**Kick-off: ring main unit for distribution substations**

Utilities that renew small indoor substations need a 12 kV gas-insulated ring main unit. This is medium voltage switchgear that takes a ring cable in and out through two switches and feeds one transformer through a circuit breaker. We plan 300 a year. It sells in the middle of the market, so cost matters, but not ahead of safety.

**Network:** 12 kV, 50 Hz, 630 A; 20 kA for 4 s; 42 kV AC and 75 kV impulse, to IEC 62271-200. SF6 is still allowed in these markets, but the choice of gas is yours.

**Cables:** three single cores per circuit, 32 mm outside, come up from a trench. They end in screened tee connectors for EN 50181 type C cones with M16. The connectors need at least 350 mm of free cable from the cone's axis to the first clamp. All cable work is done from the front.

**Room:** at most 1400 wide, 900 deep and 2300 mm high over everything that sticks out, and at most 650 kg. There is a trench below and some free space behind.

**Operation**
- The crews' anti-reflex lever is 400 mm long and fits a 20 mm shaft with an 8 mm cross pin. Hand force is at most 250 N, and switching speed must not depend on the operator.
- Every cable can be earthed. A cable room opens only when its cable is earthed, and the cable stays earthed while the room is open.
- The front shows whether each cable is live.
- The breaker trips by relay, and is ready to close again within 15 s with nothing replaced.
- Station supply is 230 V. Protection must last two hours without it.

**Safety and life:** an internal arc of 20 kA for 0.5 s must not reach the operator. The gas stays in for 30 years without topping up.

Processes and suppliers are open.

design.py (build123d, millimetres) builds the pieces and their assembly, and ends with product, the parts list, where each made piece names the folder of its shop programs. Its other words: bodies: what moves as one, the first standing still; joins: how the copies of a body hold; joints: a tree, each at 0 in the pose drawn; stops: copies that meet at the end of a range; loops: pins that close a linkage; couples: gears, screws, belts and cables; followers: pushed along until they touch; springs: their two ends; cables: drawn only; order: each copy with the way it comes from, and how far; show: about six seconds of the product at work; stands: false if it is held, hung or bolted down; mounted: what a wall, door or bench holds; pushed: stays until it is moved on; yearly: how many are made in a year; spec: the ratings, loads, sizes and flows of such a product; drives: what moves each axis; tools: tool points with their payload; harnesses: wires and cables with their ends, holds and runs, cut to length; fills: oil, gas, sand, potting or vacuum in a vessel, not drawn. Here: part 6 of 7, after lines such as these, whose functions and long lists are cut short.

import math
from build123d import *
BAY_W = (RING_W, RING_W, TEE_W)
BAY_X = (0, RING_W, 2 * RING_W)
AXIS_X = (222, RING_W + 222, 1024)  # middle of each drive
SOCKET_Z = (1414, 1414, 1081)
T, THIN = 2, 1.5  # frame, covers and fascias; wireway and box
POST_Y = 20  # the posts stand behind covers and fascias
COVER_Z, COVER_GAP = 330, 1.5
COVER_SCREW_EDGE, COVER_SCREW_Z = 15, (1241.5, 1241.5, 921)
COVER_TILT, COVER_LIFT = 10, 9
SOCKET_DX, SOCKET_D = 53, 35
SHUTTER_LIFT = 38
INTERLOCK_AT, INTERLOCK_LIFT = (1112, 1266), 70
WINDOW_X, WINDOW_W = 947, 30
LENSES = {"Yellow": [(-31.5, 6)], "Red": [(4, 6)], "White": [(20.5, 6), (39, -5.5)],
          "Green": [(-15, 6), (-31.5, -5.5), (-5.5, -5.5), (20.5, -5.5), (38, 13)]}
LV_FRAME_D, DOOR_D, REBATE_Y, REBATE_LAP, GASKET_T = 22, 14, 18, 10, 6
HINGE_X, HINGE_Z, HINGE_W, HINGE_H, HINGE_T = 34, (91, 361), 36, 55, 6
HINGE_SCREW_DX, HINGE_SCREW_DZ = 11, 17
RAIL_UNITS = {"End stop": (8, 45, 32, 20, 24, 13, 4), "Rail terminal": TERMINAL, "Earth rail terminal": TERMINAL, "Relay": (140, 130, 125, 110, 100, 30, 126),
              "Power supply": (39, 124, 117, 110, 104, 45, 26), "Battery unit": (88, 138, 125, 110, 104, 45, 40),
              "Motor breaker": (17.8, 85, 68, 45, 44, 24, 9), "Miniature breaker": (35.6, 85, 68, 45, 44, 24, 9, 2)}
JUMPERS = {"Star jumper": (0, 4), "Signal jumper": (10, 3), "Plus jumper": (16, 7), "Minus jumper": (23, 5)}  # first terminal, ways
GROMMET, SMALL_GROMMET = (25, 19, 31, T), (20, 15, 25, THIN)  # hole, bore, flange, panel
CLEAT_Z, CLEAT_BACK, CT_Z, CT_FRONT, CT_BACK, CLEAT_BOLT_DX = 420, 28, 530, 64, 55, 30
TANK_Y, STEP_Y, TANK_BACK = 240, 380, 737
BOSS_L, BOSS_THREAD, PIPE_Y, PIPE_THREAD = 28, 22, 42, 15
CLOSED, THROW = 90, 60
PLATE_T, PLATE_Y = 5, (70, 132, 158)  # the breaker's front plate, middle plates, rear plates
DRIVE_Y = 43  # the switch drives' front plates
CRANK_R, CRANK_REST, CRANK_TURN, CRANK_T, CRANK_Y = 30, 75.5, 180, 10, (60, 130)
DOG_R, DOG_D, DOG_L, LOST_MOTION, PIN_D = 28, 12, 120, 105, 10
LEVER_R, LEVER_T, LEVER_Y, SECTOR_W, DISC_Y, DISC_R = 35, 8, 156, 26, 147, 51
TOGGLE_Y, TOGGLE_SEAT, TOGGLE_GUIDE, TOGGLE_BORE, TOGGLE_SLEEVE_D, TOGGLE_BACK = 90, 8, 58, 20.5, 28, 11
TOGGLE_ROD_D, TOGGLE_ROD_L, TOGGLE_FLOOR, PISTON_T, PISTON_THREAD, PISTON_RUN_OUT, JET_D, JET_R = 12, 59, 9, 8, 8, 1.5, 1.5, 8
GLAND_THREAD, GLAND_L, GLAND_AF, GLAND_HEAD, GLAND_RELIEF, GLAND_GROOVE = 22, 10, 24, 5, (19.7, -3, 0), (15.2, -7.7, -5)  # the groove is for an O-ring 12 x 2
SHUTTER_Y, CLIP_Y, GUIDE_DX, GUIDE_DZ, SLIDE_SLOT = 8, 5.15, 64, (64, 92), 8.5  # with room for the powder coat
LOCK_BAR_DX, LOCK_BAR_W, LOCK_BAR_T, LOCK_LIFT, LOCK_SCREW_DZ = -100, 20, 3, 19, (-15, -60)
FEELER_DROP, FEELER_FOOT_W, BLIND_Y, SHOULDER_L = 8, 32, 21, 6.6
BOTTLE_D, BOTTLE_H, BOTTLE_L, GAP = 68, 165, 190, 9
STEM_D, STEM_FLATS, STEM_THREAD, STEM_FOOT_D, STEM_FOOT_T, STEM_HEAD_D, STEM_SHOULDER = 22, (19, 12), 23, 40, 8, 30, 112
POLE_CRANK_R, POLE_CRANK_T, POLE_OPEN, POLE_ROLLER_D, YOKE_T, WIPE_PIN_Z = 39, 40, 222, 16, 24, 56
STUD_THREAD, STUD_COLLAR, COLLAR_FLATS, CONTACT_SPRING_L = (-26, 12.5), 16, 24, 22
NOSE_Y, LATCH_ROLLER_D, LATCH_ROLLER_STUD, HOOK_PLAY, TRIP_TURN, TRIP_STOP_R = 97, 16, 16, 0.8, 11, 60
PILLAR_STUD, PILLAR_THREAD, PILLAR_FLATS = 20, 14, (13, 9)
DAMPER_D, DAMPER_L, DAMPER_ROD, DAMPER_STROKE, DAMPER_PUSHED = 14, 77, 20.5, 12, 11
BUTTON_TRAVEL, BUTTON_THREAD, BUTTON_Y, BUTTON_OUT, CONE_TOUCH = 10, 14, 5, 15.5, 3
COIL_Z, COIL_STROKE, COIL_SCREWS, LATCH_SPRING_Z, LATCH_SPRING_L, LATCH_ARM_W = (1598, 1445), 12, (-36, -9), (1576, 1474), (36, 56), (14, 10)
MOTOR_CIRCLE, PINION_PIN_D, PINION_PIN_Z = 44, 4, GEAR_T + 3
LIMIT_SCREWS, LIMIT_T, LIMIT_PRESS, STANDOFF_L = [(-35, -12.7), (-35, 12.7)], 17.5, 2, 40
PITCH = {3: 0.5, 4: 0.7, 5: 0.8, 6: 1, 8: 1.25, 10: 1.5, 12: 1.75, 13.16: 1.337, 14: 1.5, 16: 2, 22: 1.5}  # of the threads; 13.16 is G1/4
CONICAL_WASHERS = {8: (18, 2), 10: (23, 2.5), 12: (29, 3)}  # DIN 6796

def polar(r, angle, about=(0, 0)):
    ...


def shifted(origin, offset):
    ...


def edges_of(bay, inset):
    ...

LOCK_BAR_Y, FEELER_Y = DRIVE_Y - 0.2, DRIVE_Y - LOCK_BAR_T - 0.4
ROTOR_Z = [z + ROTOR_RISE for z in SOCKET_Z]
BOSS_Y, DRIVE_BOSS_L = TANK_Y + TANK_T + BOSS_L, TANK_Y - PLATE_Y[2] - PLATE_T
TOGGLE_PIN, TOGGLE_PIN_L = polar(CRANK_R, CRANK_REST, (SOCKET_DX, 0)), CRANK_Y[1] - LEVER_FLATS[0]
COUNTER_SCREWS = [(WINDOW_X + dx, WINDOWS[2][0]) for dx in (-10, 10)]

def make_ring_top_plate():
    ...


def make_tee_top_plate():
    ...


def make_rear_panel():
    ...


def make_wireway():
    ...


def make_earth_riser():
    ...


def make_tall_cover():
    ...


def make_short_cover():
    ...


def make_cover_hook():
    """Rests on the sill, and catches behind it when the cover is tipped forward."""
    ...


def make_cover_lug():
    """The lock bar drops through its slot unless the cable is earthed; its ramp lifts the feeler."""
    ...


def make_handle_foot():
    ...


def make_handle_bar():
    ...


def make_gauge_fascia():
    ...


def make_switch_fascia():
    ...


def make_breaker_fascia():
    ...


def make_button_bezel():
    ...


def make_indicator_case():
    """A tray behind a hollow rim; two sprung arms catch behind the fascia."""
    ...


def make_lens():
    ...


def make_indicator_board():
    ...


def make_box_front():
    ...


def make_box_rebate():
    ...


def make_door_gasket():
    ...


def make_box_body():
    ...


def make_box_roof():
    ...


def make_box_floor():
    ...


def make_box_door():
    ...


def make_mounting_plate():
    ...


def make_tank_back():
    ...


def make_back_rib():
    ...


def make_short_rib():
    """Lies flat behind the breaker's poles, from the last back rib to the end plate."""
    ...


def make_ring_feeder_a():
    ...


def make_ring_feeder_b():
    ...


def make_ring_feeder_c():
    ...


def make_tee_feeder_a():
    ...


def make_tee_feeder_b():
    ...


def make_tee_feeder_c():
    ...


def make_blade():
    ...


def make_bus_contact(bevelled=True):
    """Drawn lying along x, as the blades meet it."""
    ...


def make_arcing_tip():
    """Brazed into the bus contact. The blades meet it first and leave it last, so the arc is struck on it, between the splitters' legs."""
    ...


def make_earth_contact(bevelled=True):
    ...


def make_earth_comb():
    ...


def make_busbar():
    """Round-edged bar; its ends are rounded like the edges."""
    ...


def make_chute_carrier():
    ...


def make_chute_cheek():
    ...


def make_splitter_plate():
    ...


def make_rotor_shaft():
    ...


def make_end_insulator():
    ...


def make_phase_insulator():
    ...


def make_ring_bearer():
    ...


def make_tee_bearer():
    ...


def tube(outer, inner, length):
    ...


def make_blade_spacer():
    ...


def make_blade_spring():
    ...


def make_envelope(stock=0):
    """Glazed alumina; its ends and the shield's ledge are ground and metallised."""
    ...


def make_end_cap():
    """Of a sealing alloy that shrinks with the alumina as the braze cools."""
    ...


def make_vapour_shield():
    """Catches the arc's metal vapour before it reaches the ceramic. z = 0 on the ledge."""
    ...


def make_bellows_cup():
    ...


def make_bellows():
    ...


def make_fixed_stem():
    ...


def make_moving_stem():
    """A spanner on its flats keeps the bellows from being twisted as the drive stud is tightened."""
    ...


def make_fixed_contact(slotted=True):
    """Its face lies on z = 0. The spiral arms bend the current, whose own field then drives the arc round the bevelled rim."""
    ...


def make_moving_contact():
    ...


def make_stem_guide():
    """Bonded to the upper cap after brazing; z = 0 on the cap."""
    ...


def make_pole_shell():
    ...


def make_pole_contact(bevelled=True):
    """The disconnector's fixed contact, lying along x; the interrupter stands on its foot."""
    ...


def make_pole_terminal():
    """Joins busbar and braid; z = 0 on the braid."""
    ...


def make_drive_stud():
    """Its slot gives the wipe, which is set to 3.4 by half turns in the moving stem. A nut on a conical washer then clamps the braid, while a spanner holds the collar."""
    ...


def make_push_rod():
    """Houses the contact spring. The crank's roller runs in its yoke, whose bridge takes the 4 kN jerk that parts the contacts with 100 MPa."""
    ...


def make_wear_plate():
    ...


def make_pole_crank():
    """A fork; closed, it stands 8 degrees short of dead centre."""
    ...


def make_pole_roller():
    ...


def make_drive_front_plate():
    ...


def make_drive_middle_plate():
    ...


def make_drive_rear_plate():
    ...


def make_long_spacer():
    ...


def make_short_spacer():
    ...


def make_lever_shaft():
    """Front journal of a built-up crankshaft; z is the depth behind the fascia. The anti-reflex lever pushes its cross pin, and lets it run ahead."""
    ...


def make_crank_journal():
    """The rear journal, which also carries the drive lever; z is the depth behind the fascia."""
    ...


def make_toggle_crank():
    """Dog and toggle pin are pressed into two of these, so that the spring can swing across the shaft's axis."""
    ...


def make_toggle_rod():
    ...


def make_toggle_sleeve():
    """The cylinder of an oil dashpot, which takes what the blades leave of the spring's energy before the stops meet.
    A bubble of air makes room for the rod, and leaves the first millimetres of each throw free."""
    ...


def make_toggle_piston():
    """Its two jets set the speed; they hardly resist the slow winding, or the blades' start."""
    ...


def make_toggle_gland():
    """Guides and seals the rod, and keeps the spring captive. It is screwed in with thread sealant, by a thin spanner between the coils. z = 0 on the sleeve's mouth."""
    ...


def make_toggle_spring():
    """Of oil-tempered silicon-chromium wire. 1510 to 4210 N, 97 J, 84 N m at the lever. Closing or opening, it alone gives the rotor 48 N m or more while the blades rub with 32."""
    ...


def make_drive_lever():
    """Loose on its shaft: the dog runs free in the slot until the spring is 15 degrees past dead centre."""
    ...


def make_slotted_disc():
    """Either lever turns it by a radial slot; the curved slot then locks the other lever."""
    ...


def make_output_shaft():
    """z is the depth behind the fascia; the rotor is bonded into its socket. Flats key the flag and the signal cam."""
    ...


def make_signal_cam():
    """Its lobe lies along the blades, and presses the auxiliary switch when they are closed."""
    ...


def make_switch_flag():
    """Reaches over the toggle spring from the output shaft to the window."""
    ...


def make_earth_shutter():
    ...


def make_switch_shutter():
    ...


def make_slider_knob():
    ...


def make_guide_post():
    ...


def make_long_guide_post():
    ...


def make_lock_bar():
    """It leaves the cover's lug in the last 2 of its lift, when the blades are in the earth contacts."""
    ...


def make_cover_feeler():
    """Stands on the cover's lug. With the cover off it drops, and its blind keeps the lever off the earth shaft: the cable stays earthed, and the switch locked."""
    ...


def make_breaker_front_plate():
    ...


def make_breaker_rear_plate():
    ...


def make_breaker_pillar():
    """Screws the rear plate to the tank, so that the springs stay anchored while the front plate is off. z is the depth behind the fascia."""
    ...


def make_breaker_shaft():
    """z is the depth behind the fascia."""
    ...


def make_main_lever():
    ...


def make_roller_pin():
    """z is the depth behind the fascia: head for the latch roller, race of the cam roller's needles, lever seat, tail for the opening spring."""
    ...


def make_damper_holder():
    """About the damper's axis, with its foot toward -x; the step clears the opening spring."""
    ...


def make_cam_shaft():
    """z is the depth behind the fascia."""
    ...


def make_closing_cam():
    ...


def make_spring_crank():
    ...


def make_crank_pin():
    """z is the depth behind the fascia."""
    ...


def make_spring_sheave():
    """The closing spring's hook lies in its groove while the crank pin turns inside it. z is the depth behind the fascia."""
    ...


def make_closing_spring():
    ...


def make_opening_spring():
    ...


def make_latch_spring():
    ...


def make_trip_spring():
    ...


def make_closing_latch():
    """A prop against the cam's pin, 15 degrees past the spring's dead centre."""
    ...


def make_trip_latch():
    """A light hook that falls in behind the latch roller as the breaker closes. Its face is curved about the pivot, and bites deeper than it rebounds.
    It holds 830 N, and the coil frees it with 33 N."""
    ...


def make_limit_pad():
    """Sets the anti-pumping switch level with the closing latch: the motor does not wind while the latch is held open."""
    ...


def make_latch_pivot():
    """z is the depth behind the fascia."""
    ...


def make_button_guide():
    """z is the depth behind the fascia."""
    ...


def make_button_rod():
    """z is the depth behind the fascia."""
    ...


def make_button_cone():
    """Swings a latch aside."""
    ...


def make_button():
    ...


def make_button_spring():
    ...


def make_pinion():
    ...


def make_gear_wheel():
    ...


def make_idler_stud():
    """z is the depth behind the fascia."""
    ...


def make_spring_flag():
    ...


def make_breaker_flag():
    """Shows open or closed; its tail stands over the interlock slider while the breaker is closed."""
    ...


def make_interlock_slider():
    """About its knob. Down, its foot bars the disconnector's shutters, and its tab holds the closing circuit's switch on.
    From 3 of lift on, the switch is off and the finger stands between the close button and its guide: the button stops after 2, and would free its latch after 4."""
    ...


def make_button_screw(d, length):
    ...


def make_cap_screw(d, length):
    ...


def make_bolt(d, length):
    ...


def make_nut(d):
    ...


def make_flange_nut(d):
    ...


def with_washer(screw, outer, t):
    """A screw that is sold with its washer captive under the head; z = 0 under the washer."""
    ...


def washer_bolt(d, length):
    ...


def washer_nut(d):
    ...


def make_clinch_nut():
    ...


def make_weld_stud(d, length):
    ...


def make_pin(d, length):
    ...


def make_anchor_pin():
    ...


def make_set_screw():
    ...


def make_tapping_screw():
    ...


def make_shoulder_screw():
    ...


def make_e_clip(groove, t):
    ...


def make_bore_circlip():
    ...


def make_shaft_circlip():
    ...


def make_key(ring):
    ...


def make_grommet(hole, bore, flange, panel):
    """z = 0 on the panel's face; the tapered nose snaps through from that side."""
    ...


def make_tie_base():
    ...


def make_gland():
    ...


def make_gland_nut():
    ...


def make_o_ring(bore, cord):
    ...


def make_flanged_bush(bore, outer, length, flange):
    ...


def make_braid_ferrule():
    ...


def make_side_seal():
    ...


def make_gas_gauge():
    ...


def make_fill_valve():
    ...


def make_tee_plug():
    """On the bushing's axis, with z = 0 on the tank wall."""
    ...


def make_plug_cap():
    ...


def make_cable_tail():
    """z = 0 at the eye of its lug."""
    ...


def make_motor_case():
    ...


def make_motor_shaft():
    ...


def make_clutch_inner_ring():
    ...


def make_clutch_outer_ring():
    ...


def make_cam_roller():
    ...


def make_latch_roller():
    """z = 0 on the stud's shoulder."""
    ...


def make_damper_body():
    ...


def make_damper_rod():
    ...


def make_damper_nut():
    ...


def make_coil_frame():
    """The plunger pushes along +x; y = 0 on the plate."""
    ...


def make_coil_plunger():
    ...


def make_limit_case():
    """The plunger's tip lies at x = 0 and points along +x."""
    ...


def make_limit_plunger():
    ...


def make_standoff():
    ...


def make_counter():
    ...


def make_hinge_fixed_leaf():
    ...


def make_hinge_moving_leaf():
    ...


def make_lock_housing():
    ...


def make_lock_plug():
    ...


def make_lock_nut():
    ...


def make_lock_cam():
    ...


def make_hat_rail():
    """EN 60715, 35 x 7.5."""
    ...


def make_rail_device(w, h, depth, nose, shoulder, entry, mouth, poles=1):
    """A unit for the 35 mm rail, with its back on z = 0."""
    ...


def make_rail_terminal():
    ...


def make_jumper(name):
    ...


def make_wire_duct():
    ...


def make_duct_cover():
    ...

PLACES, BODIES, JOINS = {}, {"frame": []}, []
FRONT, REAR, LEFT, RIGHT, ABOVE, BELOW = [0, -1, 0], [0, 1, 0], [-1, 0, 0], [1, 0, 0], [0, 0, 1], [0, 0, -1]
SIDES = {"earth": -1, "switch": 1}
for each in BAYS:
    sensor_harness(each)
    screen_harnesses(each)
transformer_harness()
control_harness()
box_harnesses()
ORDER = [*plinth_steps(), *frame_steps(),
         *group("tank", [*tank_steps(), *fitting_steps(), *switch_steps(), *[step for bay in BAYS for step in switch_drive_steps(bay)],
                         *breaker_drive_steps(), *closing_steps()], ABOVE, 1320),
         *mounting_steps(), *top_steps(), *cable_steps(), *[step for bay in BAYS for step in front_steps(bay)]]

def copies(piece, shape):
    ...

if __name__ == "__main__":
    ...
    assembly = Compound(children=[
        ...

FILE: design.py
        *copies("Burst bolt", make_bolt(8, 16)),  # Burst bolt
        *copies("Flange nut", make_flange_nut(8)),  # Flange nut
        *copies("Tie rod", make_pin(12, 457)),  # Tie rod
        *copies("End insulator", make_end_insulator()),  # End insulator
        *copies("Pole shell", make_pole_shell()),  # Pole shell
        *copies("Push rod", make_push_rod()),  # Push rod
        *copies("Pole crank", make_pole_crank()),  # Pole crank
        *copies("Bush 20", make_flanged_bush(20, 23, 11.5, 30)),  # Bush 20
        *copies("Pole contact", make_pole_contact()),  # Pole contact
        *copies("Foot screw", with_washer(make_cap_screw(6, 25), 12, 1.6)),  # Foot screw
        *copies("Fixed stem", make_fixed_stem()),  # Fixed stem
        *copies("End cap", make_end_cap()),  # End cap
        *copies("Envelope", make_envelope()),  # Envelope
        *copies("Vapour shield", make_vapour_shield()),  # Vapour shield
        *copies("Fixed contact", make_fixed_contact()),  # Fixed contact
        *copies("Moving contact", make_moving_contact()),  # Moving contact
        *copies("Moving stem", make_moving_stem()),  # Moving stem
        *copies("Bellows cup", make_bellows_cup()),  # Bellows cup
        *copies("Bellows", make_bellows()),  # Bellows
        *copies("Stem guide", make_stem_guide()),  # Stem guide
        *copies("Bolt M10", make_bolt(10, 30)),  # Bolt M10
        *copies("Stem bolt", washer_bolt(10, 30)),  # Stem bolt
        *copies("Braid ferrule", make_braid_ferrule()),  # Braid ferrule
        *copies("Drive stud", make_drive_stud()),  # Drive stud
        *copies("Contact spring", tube(28, 14.2, CONTACT_SPRING_L)),  # Contact spring
        *copies("Wear plate", make_wear_plate()),  # Wear plate
        *copies("Pole roller", make_pole_roller()),  # Pole roller
        *copies("Pin 8", make_pin(8, 30)),  # Pin 8
        *copies("Fork pin", make_pin(8, POLE_CRANK_T)),  # Fork pin
        *copies("Wipe pin", make_pin(8, 32)),  # Wipe pin
        *copies("Phase insulator", make_phase_insulator()),  # Phase insulator
        *copies("Breaker shaft", make_breaker_shaft()),  # Breaker shaft
        *copies("Cross pin", make_pin(6, 40)),  # Cross pin
        *copies("Output shaft", make_output_shaft()),  # Output shaft
        *copies("Rotor shaft", make_rotor_shaft()),  # Rotor shaft
        *copies("Bus contact", make_bus_contact()),  # Bus contact
        *copies("Arcing tip", make_arcing_tip()),  # Arcing tip
        *copies("Bus bolt", make_bolt(8, 25)),  # Bus bolt
        *copies("Bus nut", washer_nut(8)),  # Bus nut
        *copies("Ring feeder A", make_ring_feeder_a()),  # Ring feeder A
        *copies("Blade", make_blade()),  # Blade
        *copies("Blade screw", make_cap_screw(6, 45)),  # Blade screw
        *copies("Blade spacer", make_blade_spacer()),  # Blade spacer
        *copies("Blade spring", make_blade_spring()),  # Blade spring
        *copies("Blade nut", make_flange_nut(6)),  # Blade nut
        *copies("Pole terminal", make_pole_terminal()),  # Pole terminal
        *copies("Tee feeder A", make_tee_feeder_a()),  # Tee feeder A
        *copies("Busbar", make_busbar()),  # Busbar
        *copies("Nut M8", make_nut(8)),  # Nut M8
        *copies("Bolt M12", washer_bolt(12, 30)),  # Bolt M12
        *copies("Chute carrier", make_chute_carrier()),  # Chute carrier
        *copies("Chute cheek", make_chute_cheek()),  # Chute cheek
        *copies("Splitter plate", make_splitter_plate()),  # Splitter plate
        *copies("Screw M5", make_button_screw(5, 12)),  # Screw M5
        *copies("Ring feeder B", make_ring_feeder_b()),  # Ring feeder B
        *copies("Tee feeder B", make_tee_feeder_b()),  # Tee feeder B
        *copies("Ring feeder C", make_ring_feeder_c()),  # Ring feeder C
        *copies("Tee feeder C", make_tee_feeder_c()),  # Tee feeder C
        *copies("Earth comb", make_earth_comb()),  # Earth comb
        *copies("Earth contact", make_earth_contact()),  # Earth contact
        *copies("Ring bearer", make_ring_bearer()),  # Ring bearer
        *copies("Bush 16", make_flanged_bush(16, 18, 12, 24)),  # Bush 16
        *copies("Tee bearer", make_tee_bearer()),  # Tee bearer
        *copies("Nut M12", make_nut(12)),  # Nut M12
        *copies("Washer nut M12", washer_nut(12)),  # Washer nut M12
        *copies("Comb bolt", make_bolt(12, 35)),  # Comb bolt
        *copies("Drive front plate", make_drive_front_plate()),  # Drive front plate
        *copies("Drive middle plate", make_drive_middle_plate()),  # Drive middle plate
        *copies("Drive rear plate", make_drive_rear_plate()),  # Drive rear plate
        *copies("Bearing outer ring", tube(42, 27.1, 12)),  # Bearing outer ring
        *copies("Bearing inner ring", tube(27, 20, 12)),  # Bearing inner ring
        *copies("Drive lever", make_drive_lever()),  # Drive lever
        *copies("Lever pin", make_pin(10, 16)),  # Lever pin
        *copies("Lever shaft", make_lever_shaft()),  # Lever shaft
        *copies("Crank journal", make_crank_journal()),  # Crank journal
        *copies("Toggle crank", make_toggle_crank()),  # Toggle crank
        *copies("Dog pin", make_pin(DOG_D, DOG_L)),  # Dog pin
        *copies("Toggle sleeve", make_toggle_sleeve()),  # Toggle sleeve
        *copies("Toggle pin", make_pin(DOG_D, TOGGLE_PIN_L)),  # Toggle pin
        *copies("Toggle spring", make_toggle_spring()),  # Toggle spring
        *copies("Toggle rod", make_toggle_rod()),  # Toggle rod
        *copies("Toggle gland", make_toggle_gland()),  # Toggle gland
        *copies("Rod seal", make_o_ring(12, 2)),  # Rod seal
        *copies("Toggle piston", make_toggle_piston()),  # Toggle piston
        *copies("Slotted disc", make_slotted_disc()),  # Slotted disc
        *copies("Short spacer", make_short_spacer()),  # Short spacer
        *copies("Short bush", make_flanged_bush(16, 18, 6, 24)),  # Short bush
        *copies("Switch flag", make_switch_flag()),  # Switch flag
        *copies("Long spacer", make_long_spacer()),  # Long spacer
        *copies("Pillar bolt", make_bolt(8, 130)),  # Pillar bolt
        *copies("Lock bar", make_lock_bar()),  # Lock bar
        *copies("Cover feeler", make_cover_feeler()),  # Cover feeler
        *copies("Shoulder screw", make_shoulder_screw()),  # Shoulder screw
        *copies("Earth shutter", make_earth_shutter()),  # Earth shutter
        *copies("Slider knob", make_slider_knob()),  # Slider knob
        *copies("Guide post", make_guide_post()),  # Guide post
        *copies("Long guide post", make_long_guide_post()),  # Long guide post
        *copies("Wave washer", tube(16, 8.4, 0.5)),  # Wave washer
        *copies("Slider clip", make_e_clip(6, 0.7)),  # Slider clip
        *copies("Switch shutter", make_switch_shutter()),  # Switch shutter
        *copies("Breaker front plate", make_breaker_front_plate()),  # Breaker front plate
        *copies("Breaker rear plate", make_breaker_rear_plate()),  # Breaker rear plate
        *copies("Cam shaft", make_cam_shaft()),  # Cam shaft
        *copies("Closing cam", make_closing_cam()),  # Closing cam
        *copies("Spring crank", make_spring_crank()),  # Spring crank
        *copies("Main lever", make_main_lever()),  # Main lever
        *copies("Pin 12", make_pin(12, 50)),  # Pin 12
        *copies("Gear wheel", make_gear_wheel()),  # Gear wheel
        *copies("Idler stud", make_idler_stud()),  # Idler stud
        *copies("Clutch outer ring", make_clutch_outer_ring()),  # Clutch outer ring
        *copies("Clutch inner ring", make_clutch_inner_ring()),  # Clutch inner ring
        *copies("Key", make_key(0)),  # Key
        *copies("Outer key", make_key(1)),  # Outer key
        *copies("Shaft circlip", make_shaft_circlip()),  # Shaft circlip
        *copies("Bore circlip", make_bore_circlip()),  # Bore circlip
        *copies("Crank pin", make_crank_pin()),  # Crank pin
        *copies("Spring sheave", make_spring_sheave()),  # Spring sheave
        *copies("Signal cam", make_signal_cam()),  # Signal cam
        *copies("Flag screw", with_washer(make_button_screw(5, 12), 15, 1.2)),  # Flag screw
        *copies("Limit case", make_limit_case()),  # Limit case
        *copies("Limit plunger", make_limit_plunger()),  # Limit plunger
        *copies("Limit screw", make_button_screw(4, 25)),  # Limit screw
        *copies("Limit pad", make_limit_pad()),  # Limit pad
        *copies("Long limit screw", make_button_screw(4, 30)),  # Long limit screw
        *copies("Buffer", tube(20, 11.7, 18)),  # Buffer
        *copies("Damper holder", make_damper_holder()),  # Damper holder
        *copies("Damper body", make_damper_body()),  # Damper body
        *copies("Damper rod", make_damper_rod()),  # Damper rod
        *copies("Damper nut", make_damper_nut()),  # Damper nut
        *copies("Closing spring", make_closing_spring()),  # Closing spring
        *copies("Breaker pillar", make_breaker_pillar()),  # Breaker pillar
        *copies("Plate bolt", washer_bolt(8, 16)),  # Plate bolt
        *copies("Roller pin", make_roller_pin()),  # Roller pin
        *copies("Cam roller", make_cam_roller()),  # Cam roller
        *copies("Latch roller", make_latch_roller()),  # Latch roller
        *copies("Opening spring", make_opening_spring()),  # Opening spring
        *copies("Catch pin", make_pin(10, 26)),  # Catch pin
        *copies("Button guide", make_button_guide()),  # Button guide
        *copies("Button rod", make_button_rod()),  # Button rod
        *copies("Button cone", make_button_cone()),  # Button cone
        *copies("Latch pivot", make_latch_pivot()),  # Latch pivot
        *copies("Closing latch", make_closing_latch()),  # Closing latch
        *copies("Latch clip", make_e_clip(8, 1)),  # Latch clip
        *copies("Anchor pin", make_anchor_pin()),  # Anchor pin
        *copies("Latch spring", make_latch_spring()),  # Latch spring
        *copies("Trip spring", make_trip_spring()),  # Trip spring
        *copies("Coil frame", make_coil_frame()),  # Coil frame
        *copies("Coil plunger", make_coil_plunger()),  # Coil plunger
        *copies("Trip latch", make_trip_latch()),  # Trip latch
        *copies("Standoff", make_standoff()),  # Standoff
        *copies("Counter", make_counter()),  # Counter
        *copies("Motor case", make_motor_case()),  # Motor case
        *copies("Motor shaft", make_motor_shaft()),  # Motor shaft
        *copies("Pinion", make_pinion()),  # Pinion
        *copies("Pinion pin", make_pin(PINION_PIN_D, 24)),  # Pinion pin
        *copies("Set screw", make_set_screw()),  # Set screw
        *copies("Breaker flag", make_breaker_flag()),  # Breaker flag
        *copies("Flag bolt", washer_bolt(8, 16)),  # Flag bolt
        *copies("Spring flag", make_spring_flag()),  # Spring flag
        *copies("Interlock slider", make_interlock_slider()),  # Interlock slider
        *copies("Button spring", make_button_spring()),  # Button spring
        *copies("Red button", make_button()),  # Red button
        *copies("Green button", make_button()),  # Green button
        *copies("Tank back", make_tank_back()),  # Tank back
        *copies("Back rib", make_back_rib()),  # Back rib
        *copies("Short rib", make_short_rib()),  # Short rib
        *copies("Desiccant", tube(150, 9.5, 21)),  # Desiccant
        *copies("Gas gauge", make_gas_gauge()),  # Gas gauge
        *copies("Fill valve", make_fill_valve()),  # Fill valve
        *copies("Earth riser", make_earth_riser()),  # Earth riser
        *copies("Side seal", make_side_seal()),  # Side seal
        *copies("Tee top plate", make_tee_top_plate()),  # Tee top plate
        *copies("Ring top plate", make_ring_top_plate()),  # Ring top plate
        *copies("Clinch nut", make_clinch_nut()),  # Clinch nut
        *copies("Rear panel", make_rear_panel()),  # Rear panel
        *copies("Wireway", make_wireway()),  # Wireway
        *copies("Box body", make_box_body()),  # Box body
        *copies("Box floor", make_box_floor()),  # Box floor
        *copies("Box roof", make_box_roof()),  # Box roof
        *copies("Box front", make_box_front()),  # Box front
        *copies("Box rebate", make_box_rebate()),  # Box rebate
        *copies("Box stud", make_weld_stud(6, 12)),  # Box stud
        *copies("Door gasket", make_door_gasket()),  # Door gasket
        *copies("Hat rail", make_hat_rail()),  # Hat rail
        *copies("Mounting plate", make_mounting_plate()),  # Mounting plate
        *copies("Wire duct", make_wire_duct()),  # Wire duct
        *copies("End stop", make_rail_device(*RAIL_UNITS["End stop"])),  # End stop
        *copies("Rail terminal", make_rail_terminal()),  # Rail terminal
        *copies("Earth rail terminal", make_rail_terminal()),  # Earth rail terminal
        *copies("Star jumper", make_jumper("Star jumper")),  # Star jumper
        *copies("Signal jumper", make_jumper("Signal jumper")),  # Signal jumper
        *copies("Plus jumper", make_jumper("Plus jumper")),  # Plus jumper
        *copies("Minus jumper", make_jumper("Minus jumper")),  # Minus jumper
        *copies("Duct cover", make_duct_cover()),  # Duct cover
        *copies("Grommet", make_grommet(*GROMMET)),  # Grommet
        *copies("Small grommet", make_grommet(*SMALL_GROMMET)),  # Small grommet
        *copies("Gland", make_gland()),  # Gland
        *copies("Gland nut", make_gland_nut()),  # Gland nut
        *copies("Tie base", make_tie_base()),  # Tie base
        *copies("Earth stud", make_weld_stud(6, 12)),  # Earth stud
        *copies("Lock washer M6", tube(11.8, 6.1, 1.6)),  # Lock washer M6
        *copies("Tap screw", make_button_screw(4, 6)),  # Tap screw
        *copies("Relay", make_rail_device(*RAIL_UNITS["Relay"])),  # Relay
        *copies("Power supply", make_rail_device(*RAIL_UNITS["Power supply"])),  # Power supply
        *copies("Battery unit", make_rail_device(*RAIL_UNITS["Battery unit"])),  # Battery unit
        *copies("Motor breaker", make_rail_device(*RAIL_UNITS["Motor breaker"])),  # Motor breaker
        *copies("Miniature breaker", make_rail_device(*RAIL_UNITS["Miniature breaker"])),  # Miniature breaker
        *copies("Top screw", make_cap_screw(6, 12)),  # Top screw
        *copies("Box door", make_box_door()),  # Box door
        *copies("Hinge fixed leaf", make_hinge_fixed_leaf()),  # Hinge fixed leaf
        *copies("Hinge moving leaf", make_hinge_moving_leaf()),  # Hinge moving leaf
        *copies("Hinge screw", make_button_screw(4, 6)),  # Hinge screw
        *copies("Lock housing", make_lock_housing()),  # Lock housing
        *copies("Lock plug", make_lock_plug()),  # Lock plug
        *copies("Lock nut", make_lock_nut()),  # Lock nut
        *copies("Lock cam", make_lock_cam()),  # Lock cam
        *copies("Tee plug", make_tee_plug()),  # Tee plug
        *copies("Cable tail", make_cable_tail()),  # Cable tail
        *copies("Lug screw", make_cap_screw(16, 35)),  # Lug screw
        *copies("Plug cap", make_plug_cap()),  # Plug cap

        *copies("Screen bolt", washer_bolt(8, 12)),  # Screen bolt
        *copies("Tall cover", make_tall_cover()),  # Tall cover
        *copies("Cover hook", make_cover_hook()),  # Cover hook
        *copies("Cover lug", make_cover_lug()),  # Cover lug
        *copies("Handle foot", make_handle_foot()),  # Handle foot
        *copies("Handle bar", make_handle_bar()),  # Handle bar
        *copies("Handle screw", make_cap_screw(5, 16)),  # Handle screw
        *copies("Cover screw", make_button_screw(4, 6)),  # Cover screw
        *copies("Gauge fascia", make_gauge_fascia()),  # Gauge fascia
        *copies("Indicator case", make_indicator_case()),  # Indicator case
        *copies("Yellow lens", make_lens()),  # Yellow lens
        *copies("Red lens", make_lens()),  # Red lens
        *copies("White lens", make_lens()),  # White lens
        *copies("Green lens", make_lens()),  # Green lens
        *copies("Indicator board", make_indicator_board()),  # Indicator board
        *copies("Board screw", make_tapping_screw()),  # Board screw
        *copies("Switch fascia", make_switch_fascia()),  # Switch fascia
        *copies("Short cover", make_short_cover()),  # Short cover
        *copies("Breaker fascia", make_breaker_fascia()),  # Breaker fascia
        *copies("Button bezel", make_button_bezel()),  # Button bezel
        *copies("Bezel screw", make_button_screw(3, 10)),  # Bezel screw
    ])


def made(material, finish, *names, **more):
    return {name: {"folder": name.lower().replace(" ", "_"), "material": material, "finish": finish, **more} for name in names}


def unit(name, material, finish, grams, *threads, **more):
    return {"bought": name, "material": material, "finish": finish, "grams": grams, **({"threads": list(threads)} if threads else {}), **more}


def thread(male, d, start, end, pitch=None):
    start, end = [list(p) if isinstance(p, tuple) else [0, 0, p] for p in (start, end)]
    return {"male": male, "d": d, "pitch": pitch or PITCH[d], "from": start, "to": end}


def xyz(point, y):
    return [point[0], y, point[1]]


def joint(name, kind, point, axis, reach=None, on="frame", **more):
    return {"name": name, "type": kind, "on": on, "moves": name, "at": point, "axis": axis, **({"range": reach} if reach else {}), **more}


def bay_joints(bay):
    n, origin = bay + 1, (AXIS_X[bay], SOCKET_Z[bay])
    joints = []
    for k, (side, s) in enumerate(SIDES.items()):
        shaft = shifted(origin, (s * SOCKET_DX, 0))
        joints += [joint(f"{side} shaft {n}", "hinge", xyz(shaft, TOGGLE_Y), [0, -s, 0], [0, CRANK_TURN], holds_by=[f"Dog pin-{2 * bay + k + 1}", f"Drive middle plate-{n}"],
                         after={f"{other} shaft {n}": 0 for other in SIDES if other != side}),
                   joint(f"{side} lever {n}", "hinge", xyz(shaft, LEVER_Y - LEVER_T / 2), [0, -s, 0], [0, CRANK_TURN - LOST_MOTION + 0.5]),
                   joint(f"{side} shutter {n}", "slide", xyz(shifted(origin, (s * GUIDE_DX, GUIDE_DZ[0])), SHUTTER_Y), ABOVE, [0, SHUTTER_LIFT],
                         holds_by=[f"Wave washer-{4 * bay + 2 * k + 1}", f"{side.title()} shutter-{n}"], **({"after": {"interlock": INTERLOCK_LIFT}} if bay == 2 else {}))]
    return [*joints,
            joint(f"rotor {n}", "hinge", [AXIS_X[bay], TANK_Y, ROTOR_Z[bay]], REAR, [-THROW - 0.5, THROW + 0.5]),
            joint(f"toggle rod {n}", "hinge", xyz(shifted(origin, TOGGLE_PIN), TOGGLE_Y), FRONT, on=f"switch shaft {n}"),
            joint(f"toggle sleeve {n}", "slide", xyz(shifted(origin, (0, TOGGLE_PIN[1])), TOGGLE_Y), RIGHT, [-2, 35], on=f"toggle rod {n}"),
            joint(f"lock bar {n}", "slide", xyz(shifted(origin, (LOCK_BAR_DX, 0)), LOCK_BAR_Y - 2), ABOVE, [0, LOCK_LIFT + COVER_LIFT]),
            joint(f"feeler {n}", "slide", xyz(shifted(origin, (LOCK_BAR_DX, 0)), FEELER_Y - 2), ABOVE, [-FEELER_DROP, COVER_LIFT + 1])]


def cover_screws(bay):
    return {f"cover screw {2 * bay + k + 1}": [x, 2 * T, COVER_SCREW_Z[bay]] for k, x in enumerate(edges_of(bay, COVER_SCREW_EDGE))}


def cover_joint(bay):
    """Once its cable is earthed, a cover is tipped forward and lifted off the sill."""
    n = bay + 1
    return joint(f"cover {n}", "hinge", [BAY_X[bay] + BAY_W[bay] / 2, POST_Y, COVER_Z], RIGHT, [0, COVER_TILT], lifts_off=True, holds_by="hand",
                 after={f"switch shaft {n}": 0, f"earth shaft {n}": CRANK_TURN, **dict.fromkeys(cover_screws(bay), UNSCREWED)})


UNSCREWED = 6 * 360
PAINT, GREY, ZINC, STAINLESS, EPOXY, LAMINATE = "#e5e5e7 paint", "#adacb1 paint", "zinc steel", "stainless steel", "#7a2c20 plastic", "#b8b46a plastic"
MOTOR = "spring charging gear motor, planetary 56 mm, 24 V 53 W, 20 rpm, 15 N m, shaft cross-drilled"
COIL, HINGE, LOCK = "release solenoid 24 V, 100 W short duty, 50 N, stroke 12", "surface cabinet hinge 36 x 55, rear fixing", "quarter-turn cam lock 22 x 19, cam 45"
GLAND, DAMPER = "nylon cable gland M16 x 1.5 with locknut, for cable 5 to 10", "industrial shock absorber M14 x 1.5, stroke 12, 31 N m"
ONE_WAY, LIMIT = "one-way ball bearing 20 x 47 x 14, both rings keyed, 50 N m", "snap-action limit switch 49 x 24 x 17.5, plunger, changeover, 15 A 250 V"

product = {
    "name": "12 kV gas-insulated ring main unit",
    "yearly": 300,
    "pieces": {
        **made("mild steel S235", PAINT, "Plinth side", "Plinth front", "Plinth rear", "Plinth bulkhead", "Plinth cleat", "Plinth tab"),
        **made("galvanised steel DX51D", PAINT, "Left wall", "Right wall", "Left partition", "Right partition", "Ring pan", "Tee pan", "Rear panel"),
        **made("galvanised steel DX51D", ZINC, "Ring shelf", "Tee shelf", "Ring top plate", "Tee top plate", "Ring rail", "Tee rail", "Back wall", "Rear rail", "Mounting plate"),
        **made("steel DC01", PAINT, "Long plinth plate", "Short plinth plate", "Tall cover", "Short cover", "Cover hook", "Cover lug", "Gauge fascia", "Switch fascia",
               "Breaker fascia", "Wireway", "Box front", "Box rebate", "Box body", "Box roof", "Box floor", "Box door"),
        **made("steel DC01", GREY, "Earth shutter", "Switch shutter", "Interlock slider", "Switch flag"),
        **made("aluminium 6061-T6", GREY, "Breaker flag", "Spring flag"),
        **made("aluminium 5052-H32", "aluminium", "Ring gland plate", "Tee gland plate"),
        **made("steel DC01", "nickel", "Splitter plate"),
        **made("tungsten-copper contact", "steel", "Arcing tip"),
        **made("mild steel S235", ZINC, "Lever hook", "Limit pad", "Long spacer", "Short spacer", "Signal cam", "Damper holder"),
        **made("structural steel S355", ZINC, "Drive front plate", "Drive middle plate", "Drive rear plate", "Breaker front plate", "Breaker rear plate", "Lock bar", "Cover feeler"),
        **made("steel C45", ZINC, "Lever shaft", "Crank journal", "Toggle crank", "Cam shaft", "Main lever", "Spring crank", "Idler stud"),
        **made("steel C45", ZINC, "Toggle rod", threads=[thread(True, PISTON_THREAD, TOGGLE_SEAT + TOGGLE_ROD_L + PISTON_RUN_OUT, TOGGLE_SEAT + TOGGLE_ROD_L + PISTON_T)]),
        **made("steel C45", ZINC, "Toggle sleeve", threads=[thread(False, GLAND_THREAD, TOGGLE_SEAT + TOGGLE_GUIDE, TOGGLE_SEAT + TOGGLE_GUIDE - GLAND_L - 1)]),
        **made("brass C360", "brass", "Toggle piston", threads=[thread(False, PISTON_THREAD, PISTON_RUN_OUT, PISTON_T)]),
        **made("brass C360", "brass", "Toggle gland", threads=[thread(True, GLAND_THREAD, -GLAND_L, GLAND_RELIEF[1])]),
        **made("steel C45", "blackened steel", "Pinion", "Gear wheel"),
        **made("alloy steel 42CrMo4", "blackened steel", "Drive lever", "Slotted disc", "Closing cam", "Pole roller", "Wear plate", "Roller pin", "Crank pin", "Closing latch", "Trip latch", "Button cone"),
        **made("steel C45", ZINC, "Drive stud", threads=[thread(True, 10, STUD_THREAD[0], STUD_THREAD[1] - 1)]),
        **made("free-cutting steel 11SMnPb30", ZINC, "Guide post", threads=[thread(True, 6, DRIVE_Y, DRIVE_Y + PLATE_T)]),
        **made("free-cutting steel 11SMnPb30", ZINC, "Long guide post", threads=[thread(True, 6, PLATE_Y[0], PLATE_Y[0] + PLATE_T)]),
        **made("free-cutting steel 11SMnPb30", ZINC, "Breaker pillar", threads=[thread(True, 8, PLATE_Y[2] + 3, PLATE_Y[2] + PILLAR_STUD)]),
        **made("stainless steel 304", STAINLESS, "Drive boss", threads=[thread(False, 8, DRIVE_BOSS_L, DRIVE_BOSS_L - BOSS_THREAD)]),
        **made("free-cutting steel 11SMnPb30", ZINC, "Latch pivot", threads=[thread(True, 8, PLATE_Y[0] - 9.5, PLATE_Y[0] + 2)]),
        **made("stainless steel 303", STAINLESS, "Button rod", threads=[thread(True, 6, BUTTON_Y - BUTTON_THREAD + 2, BUTTON_Y)]),
        **made("brass C360", "brass", "Button guide", "Screen tap", "Blade spacer"),
        **made("bronze CuSn12", "bronze", "Spring sheave"),
        **made("brass C260", "brass", "Bushing screen"),
        **made("stainless steel 304", STAINLESS, "Tank front", "Tank roof", "Tank floor", "Tank end", "Tank back", "Back rib", "Short rib", "Front rib", "Cross rib", "Floor rib",
               "Inner boss", "Nut plate", "Earth collar", "Seal housing", "Gas pipe", "Burst seat", "Burst ring", "Ring bushing seat", "Tee bushing seat",
               "Ring clamp plate", "Tee clamp plate", "Ring bearer", "Tee bearer"),
        **made("stainless steel 17-4PH", STAINLESS, "Output shaft", "Breaker shaft"),
        **made("copper ETP", "silver", "Busbar", "Ring feeder A", "Ring feeder B", "Ring feeder C", "Tee feeder A", "Tee feeder B", "Tee feeder C",
               "Bushing rod", "Earth rod", "Earth comb", "Earth contact", "Blade", "Bus contact", "Pole contact", "Pole terminal"),
        **made("copper ETP", "tin", "Earth terminal", "Earth bar", "Earth riser", "Earth link"),
        **made("copper OFHC", "copper", "Fixed stem", threads=[thread(False, 10, 0, STEM_THREAD)]),
        **made("copper OFHC", "copper", "Moving stem", threads=[thread(False, 10, BOTTLE_L, BOTTLE_L - STEM_THREAD)]),
        **made("copper-chromium contact", "copper", "Fixed contact", "Moving contact"),
        **made("ceramic Al2O3", "white", "Envelope"),
        **made("stainless steel 304L", STAINLESS, "Vapour shield", "Bellows cup"),
        **made("nickel alloy Kovar", "nickel", "End cap"),
        **made("stainless steel 316L", STAINLESS, "Bellows"),
        **made("PA6 cast", "#e8e2c8 plastic", "Stem guide"),
        **made("cast epoxy", EPOXY, "Bushing", "Pole shell", "End insulator", "Phase insulator", "Chute carrier", "Chute cheek"),
        **made("G10 laminate", LAMINATE, "Pole crank", "Push rod", "Rotor shaft"),
        **made("aluminium 6061-T6", "#a8a7ac paint", "Slider knob"),
        **made("aluminium 6063-T6", "#a8a7ac paint", "Handle foot"),
        **made("aluminium A356", "#505052 paint", "Handle bar"),
        **made("PC V0", "black plastic", "Indicator case"),
        **made("acetal (POM)", "#e2e1e4 plastic", "Button bezel"),
        **made("acetal (POM)", "#c00810 plastic", "Red button", folder="button", threads=[thread(False, 6, 0, BUTTON_THREAD)]),
        **made("acetal (POM)", "#49aa59 plastic", "Green button", folder="button", threads=[thread(False, 6, 0, BUTTON_THREAD)]),
        **{f"{colour} lens": {"folder": "lens", "material": "PC", "finish": f"{colour.lower()} plastic"} for colour in LENSES},
        **made("FR4", "green", "Indicator board"),
        **made("foam", "black rubber", "Door gasket"),
        **made("spring steel", "blackened steel", "Toggle spring", "Blade spring", "Closing spring", "Opening spring", "Latch spring", "Trip spring", "Button spring"),
        **{name: {"bought": size} for name, size in {
            "Plinth screw": "ISO7380 M6x10", "Cover screw": "ISO7380 M4x6", "Bond screw": "ISO7380 M4x12",
            "Hinge screw": "ISO7380 M4x6", "Tap screw": "ISO7380 M4x6", "Screw M4": "ISO7380 M4x10", "Limit screw": "ISO7380 M4x25", "Long limit screw": "ISO7380 M4x30",
            "Screw M5": "ISO7380 M5x12", "Hook screw": "ISO7380 M6x8",
            "Handle screw": "ISO4762 M5x16", "Top screw": "ISO4762 M6x12", "Blade screw": "ISO4762 M6x45",
            "Lug screw": "ISO4762 M16x35", "Bolt M6": "ISO4017 M6x12", "Frame bolt": "ISO4017 M8x20", "Clamp bolt": "ISO4017 M8x20", "Bus bolt": "ISO4017 M8x25", "Pillar bolt": "ISO4017 M8x130",
            "Bolt M10": "ISO4017 M10x30", "Comb bolt": "ISO4017 M12x35", "Set screw": "ISO4026 M5x8", "Board screw": "TAPPING 2.9x9.5",
            "Nut M4": "ISO4032 M4", "Nut M6": "ISO4032 M6", "Nut M8": "ISO4032 M8", "Nut M12": "ISO4032 M12",
            "Clinch nut": "CLINCH M6", "Wave washer": "DIN137 M8", "Slider clip": "DIN6799 6", "Latch clip": "DIN6799 8",
            "Shaft seal": "ORING 20x3", "Rod seal": "ORING 12x2", "Bushing seal": "ORING 75x4",
            "Burst bolt": "ISO4017 M8x16", "Burst seal": "ORING 130x4", "Clinch standoff": "STANDOFF M4x20",
            "Bearing inner ring": "BEARING 6004", "Bearing outer ring": "BEARING 6004"}.items()},
        "Bezel screw": {"bought": "ISO7380 M3x10", "finish": ZINC},
        **{name: unit(f"hardened and ground dowel pin {d} m6 x {length}, ISO 8734 A", "bearing steel", "steel", round(0.00616 * d * d * length, 1)) for name, (d, length) in {
            "Cross pin": (6, 40), "Pin 8": (8, 30), "Lever pin": (10, 16), "Catch pin": (10, 26), "Toggle pin": (DOG_D, TOGGLE_PIN_L), "Dog pin": (DOG_D, DOG_L), "Fork pin": (8, POLE_CRANK_T), "Pin 12": (12, 50)}.items()},
        "Wipe pin": unit("coiled spring pin 8 x 32, heavy duty, ISO 8748", "spring steel", "blackened steel", 9),
        "Pinion pin": unit("coiled spring pin 4 x 24, heavy duty, ISO 8748", "spring steel", "blackened steel", 1.7),
        **{name: unit(f"hexagon nut M{d} with captive conical washer, class 8", "steel, class 8", ZINC, grams, thread(False, d, CONICAL_WASHERS[d][1], top))
           for name, d, top, grams in (("Bus nut", 8, 8.8, 8.2), ("Nut M10", 10, 10.9, 16), ("Washer nut M12", 12, 13.8, 27))},
        "Cam roller": unit("needle track roller RSTO8, 12 x 24 x 9.8", "bearing steel", "steel", 21),
        "Latch roller": unit("stud type track roller KR16, needle bearing 16 x 11 on a stud M6", "bearing steel", "steel", 19, thread(True, 6, -8, -LATCH_ROLLER_STUD)),
        **{name: unit(f"steel blind rivet 4.8 x {length}, ISO 15979, set with its mandrel", "mild steel", ZINC, grams, set=True)
           for name, length, grams in (("Rivet", 8, 2.1), ("Middle rivet", 10, 2.3), ("Long rivet", 12, 2.6))},
        "Long stud": unit("weld stud M8 x 30, ISO 13918 PT, stainless A2", "stainless steel 304", STAINLESS, 10, thread(True, 8, 2, 30)),
        "Short stud": unit("weld stud M8 x 20, ISO 13918 PT, stainless A2", "stainless steel 304", STAINLESS, 6.6, thread(True, 8, 2, 20)),
        **dict.fromkeys(("Box stud", "Earth stud"), unit("weld stud M6 x 12, ISO 13918 PT, steel 4.8, copper plated", "mild steel S235", "copper plated steel", 2.3, thread(True, 6, 2, 12))),
        "Flange nut": unit("serrated flange nut M8, class 8, zinc plated, DIN 6923", "steel, class 8", ZINC, 7.9, thread(False, 8, 0, 8)),
        "Blade nut": unit("all-metal lock nut with flange M6, class 8, DIN 6927", "steel, class 8", ZINC, 4.2, thread(False, 6, 0, 7.3)),
        "Foot screw": unit("socket cap screw M6 x 25 with captive plain washer, ISO 10644", "steel, class 8.8", ZINC, 8.6, thread(True, 6, 0, -23.4)),
        **{name: unit(f"hexagon bolt M{d} x {length} with captive conical washer, DIN 6900-5", "steel, class 8.8", ZINC, grams, thread(True, d, 0, CONICAL_WASHERS[d][1] - length))
           for name, d, length, grams in (("Screen bolt", 8, 12, 13), ("Flag bolt", 8, 16, 14.5), ("Plate bolt", 8, 16, 14.5), ("Stem bolt", 10, 30, 34), ("Bolt M12", 12, 30, 52))},
        "Shoulder screw": unit("flat head shoulder screw M6, shoulder 8 x 6.6", "steel", ZINC, 6.4, thread(True, 6, 0, -5)),
        "Tie rod": unit("glass-epoxy tie rod 12 x 457, both ends threaded M12", "pultruded GRP", LAMINATE, 100, thread(True, 12, 0, 25), thread(True, 12, 432, 457)),
        "Bush 20": unit("flanged composite bush 20 x 23 x 11.5, flange 30", "steel, bronze and PTFE", "bronze", 11),
        "Bush 16": unit("flanged composite bush 16 x 18 x 12, flange 24", "steel, bronze and PTFE", "bronze", 6),
        "Short bush": unit("flanged plain bush 16 x 18 x 6, flange 24", "steel, bronze and PTFE", "bronze", 4),
        "Buffer": unit("polyurethane buffer sleeve 12 x 20 x 18", "rubber PU", "#d9822b plastic", 4),
        "Contact spring": unit("disc spring stack 28 x 14.2 x 1.25, 12 discs in series under a thrust washer of 1, 1370 to 2210 N", "spring steel", "blackened steel", 56),
        "Clutch outer ring": unit(ONE_WAY, "bearing steel", "steel", 75),
        "Clutch inner ring": unit(ONE_WAY, "bearing steel", "steel", 35),
        "Anchor pin": unit("grooved pin with neck DIN 1469 C 5 x 16, spring anchor", "steel", ZINC, 2.3),
        "Key": unit("parallel key DIN 6885-3 A 6 x 4 x 12", "steel C45", "steel", 2),
        "Outer key": unit("parallel key DIN 6885 A 3 x 3 x 12", "steel C45", "steel", 0.8),
        "Bore circlip": unit("bore circlip DIN 472 42 x 1.75, groove 44.5 x 1.85", "spring steel", "blackened steel", 5.4, flexible=True),
        "Shaft circlip": unit("shaft circlip DIN 471 20 x 1.2, groove 19 x 1.3", "spring steel", "blackened steel", 1.3, flexible=True),
        "Flag screw": unit("button head screw M5 x 12 with captive washer 15 and locking patch", "steel, class 10.9", ZINC, 4, thread(True, 5, 0, -10.8)),
        "Lock washer M6": unit("spring lock washer M6, DIN 127 B, 6.1 x 11.8 x 1.6", "spring steel", ZINC, 0.9),
        "Braid ferrule": unit("pressed end of a copper braid strap 250 mm2, 630 A, M10", "copper ETP", "copper", 74),
        "Motor case": unit(MOTOR, "steel and zinc", "steel", 1700, *[thread(False, 5, (*polar(MOTOR_CIRCLE / 2, a), 0), (*polar(MOTOR_CIRCLE / 2, a), -10)) for a in range(45, 360, 90)]),
        "Motor shaft": unit(MOTOR, "steel C45", "steel", 35),
        "Damper body": unit(DAMPER, "steel", "blackened steel", 57, thread(True, DAMPER_D, -3, 5.6 - DAMPER_L)),
        "Damper rod": unit(DAMPER, "hardened steel", "chrome", 7.2),
        "Damper nut": unit("lock nut M14 x 1.5, 17 across flats, 6 high", "steel", "blackened steel", 4.5, thread(False, DAMPER_D, 0, 6)),
        "Coil frame": unit(COIL, "steel and copper", "black", 190, *[thread(False, 4, (dx, 0, 0), (dx, 6, 0)) for dx in COIL_SCREWS]),
        "Coil plunger": unit(COIL, "steel", "steel", 24),
        "Limit case": unit(LIMIT, "PBT", "black plastic", 50),
        "Limit plunger": unit(LIMIT, "stainless steel", STAINLESS, 8),
        "Standoff": unit("steel spacer bolt M4 x 40 + 6, male and female", "steel", ZINC, 12.5, thread(True, 4, 0, -6), thread(False, 4, STANDOFF_L, STANDOFF_L - 12)),
        "Counter": unit("impulse counter 24 V 1 W, 5 digits", "ABS", "#a9a9ac plastic", 45, *[thread(False, 4, (x - WINDOW_X, 0, 0), (x - WINDOW_X, 0, 7)) for x, _ in COUNTER_SCREWS]),
        "Gas gauge": unit("gas density gauge 63, back entry G1/4 with its seal", "stainless steel", "#b6b5b8 paint", 260, thread(True, 13.16, 0, -12)),
        "Fill valve": unit("self-closing gas fill valve DN8 with cap, G1/4 with its seal", "brass", "brass", 120, thread(True, 13.16, 0, -12)),
        "Bursting disc": unit("reverse-buckling bursting disc DN120, 0.2 MPa", "stainless steel 316", STAINLESS, 72),
        "Side seal": unit("self-adhesive flame-retardant sealing strip 20 x 5, 890 long", "silicone rubber", "black rubber", 100),
        "Desiccant": unit("molecular sieve canister 150 x 21", "stainless mesh and zeolite", STAINLESS, 350),
        "Tee plug": unit("screened tee connector 12 kV 630 A, interface C", "rubber EPDM", "black rubber", 1100),
        "Plug cap": unit("insulating end plug for tee connector, interface C", "cast epoxy", "black plastic", 300),
        "Cable tail": unit("12 kV single-core cable 240 mm2 aluminium with lug M16", "aluminium and XLPE", "black plastic", 850),
        "Cable cleat": unit("cable cleat clamp 26 to 38, with two clamping screws and two inserts M6", "PA6-GF30 V0", "black plastic", 140,
                            *[thread(False, 6, (s * CLEAT_BOLT_DX, CLEAT_BACK, 0), (s * CLEAT_BOLT_DX, CLEAT_BACK - 12, 0)) for s in (-1, 1)]),
        "Cable grommet": unit("conical cable grommet for hole 60", "rubber EPDM", "black rubber", 35),
        "Current transformer": unit("ring-core current transformer 600/1 A, window 50", "cast resin, copper and core steel", EPOXY, 1300,
                                    *[thread(False, 6, (s * CLEAT_BOLT_DX, CT_BACK, 0), (s * CLEAT_BOLT_DX, CT_BACK - 12, 0)) for s in (-1, 1)]),
        **{f"Hinge {leaf} leaf": unit(HINGE, "zinc", "black paint", 45, *[thread(False, 4, (side * HINGE_SCREW_DX, HINGE_T, s * HINGE_SCREW_DZ), (side * HINGE_SCREW_DX, 1, s * HINGE_SCREW_DZ)) for s in (-1, 1)])
           for leaf, side in (("fixed", -1), ("moving", 1))},
        "Lock housing": unit(LOCK, "zinc", "#9a9a9d paint", 70, thread(True, 22, 0, -REBATE_Y)),
        "Lock plug": unit(LOCK, "zinc", "#9a9a9d paint", 40),
        "Lock nut": unit(LOCK, "steel", ZINC, 10, thread(False, 22, 0, 5)),
        "Lock cam": unit(LOCK, "steel", ZINC, 22),
        "Hat rail": unit("DIN rail EN 60715 35 x 7.5, 340 long", "steel", ZINC, 110),
        "Wire duct": unit("slotted wiring duct 40 x 60, 280 long", "PVC", "grey plastic", 70),
        "Duct cover": unit("cover for wiring duct 40, 280 long", "PVC", "grey plastic", 25),
        "Grommet": unit("quick-fit rubber grommet for a 25 mm hole, 25 x 19, 2 mm panel", "rubber EPDM", "black rubber", 2.2),
        "Small grommet": unit("quick-fit rubber grommet for a 20 mm hole, 20 x 15, 1.5 mm panel", "rubber EPDM", "black rubber", 1.4),
        "Gland": unit(GLAND, "PA6", "grey plastic", 5, thread(True, 16, 0, -8, 1.5)),
        "Gland nut": unit(GLAND, "PA6", "grey plastic", 1.3, thread(False, 16, 0, 5, 1.5)),
        "Tie base": unit("self-adhesive cable tie mount 28 x 28", "PA6", "white plastic", 2.4),
        "Earth rail terminal": unit("rail earth terminal PE 2.5 mm2, foot clamps the rail", "PA6-GF30 V0", "#8fb82a plastic", 10),
        **{name: unit(f"plug-in jumper for rail terminals, {ways} ways at 5.2, 24 A", "copper and PA6", "red plastic", 0.8 * ways) for name, (_, ways) in JUMPERS.items()},
        "Relay": unit("overcurrent and earth fault protection relay 24 V 5 W, rail mounted", "PC-ABS V0", "dark grey plastic", 1100),
        "Power supply": unit("rail power supply 24 V 10 A 240 W", "aluminium", "aluminium", 600),
        "Battery unit": unit("rail DC UPS 24 V 5 A with sealed lead battery 1.3 Ah, charger and output fuse", "aluminium and lead", "aluminium", 2200),
        "Motor breaker": unit("circuit breaker 1-pole C3 60 V DC", "PA6-GF30 V0", "light grey plastic", 80),
        "Miniature breaker": unit("circuit breaker 2-pole C6 400 V", "PA6-GF30 V0", "light grey plastic", 135),
        "Rail terminal": unit("rail terminal 2.5 mm2 24 A", "PA6-GF30 V0", "light grey plastic", 7.3),
        "End stop": unit("rail end clamp 8 mm", "PA6", "grey plastic", 8),
    },
    "bodies": BODIES,
    "joins": JOINS,  # screws in the drives and in the tank that have no lock washer are set with thread locker, which is not listed
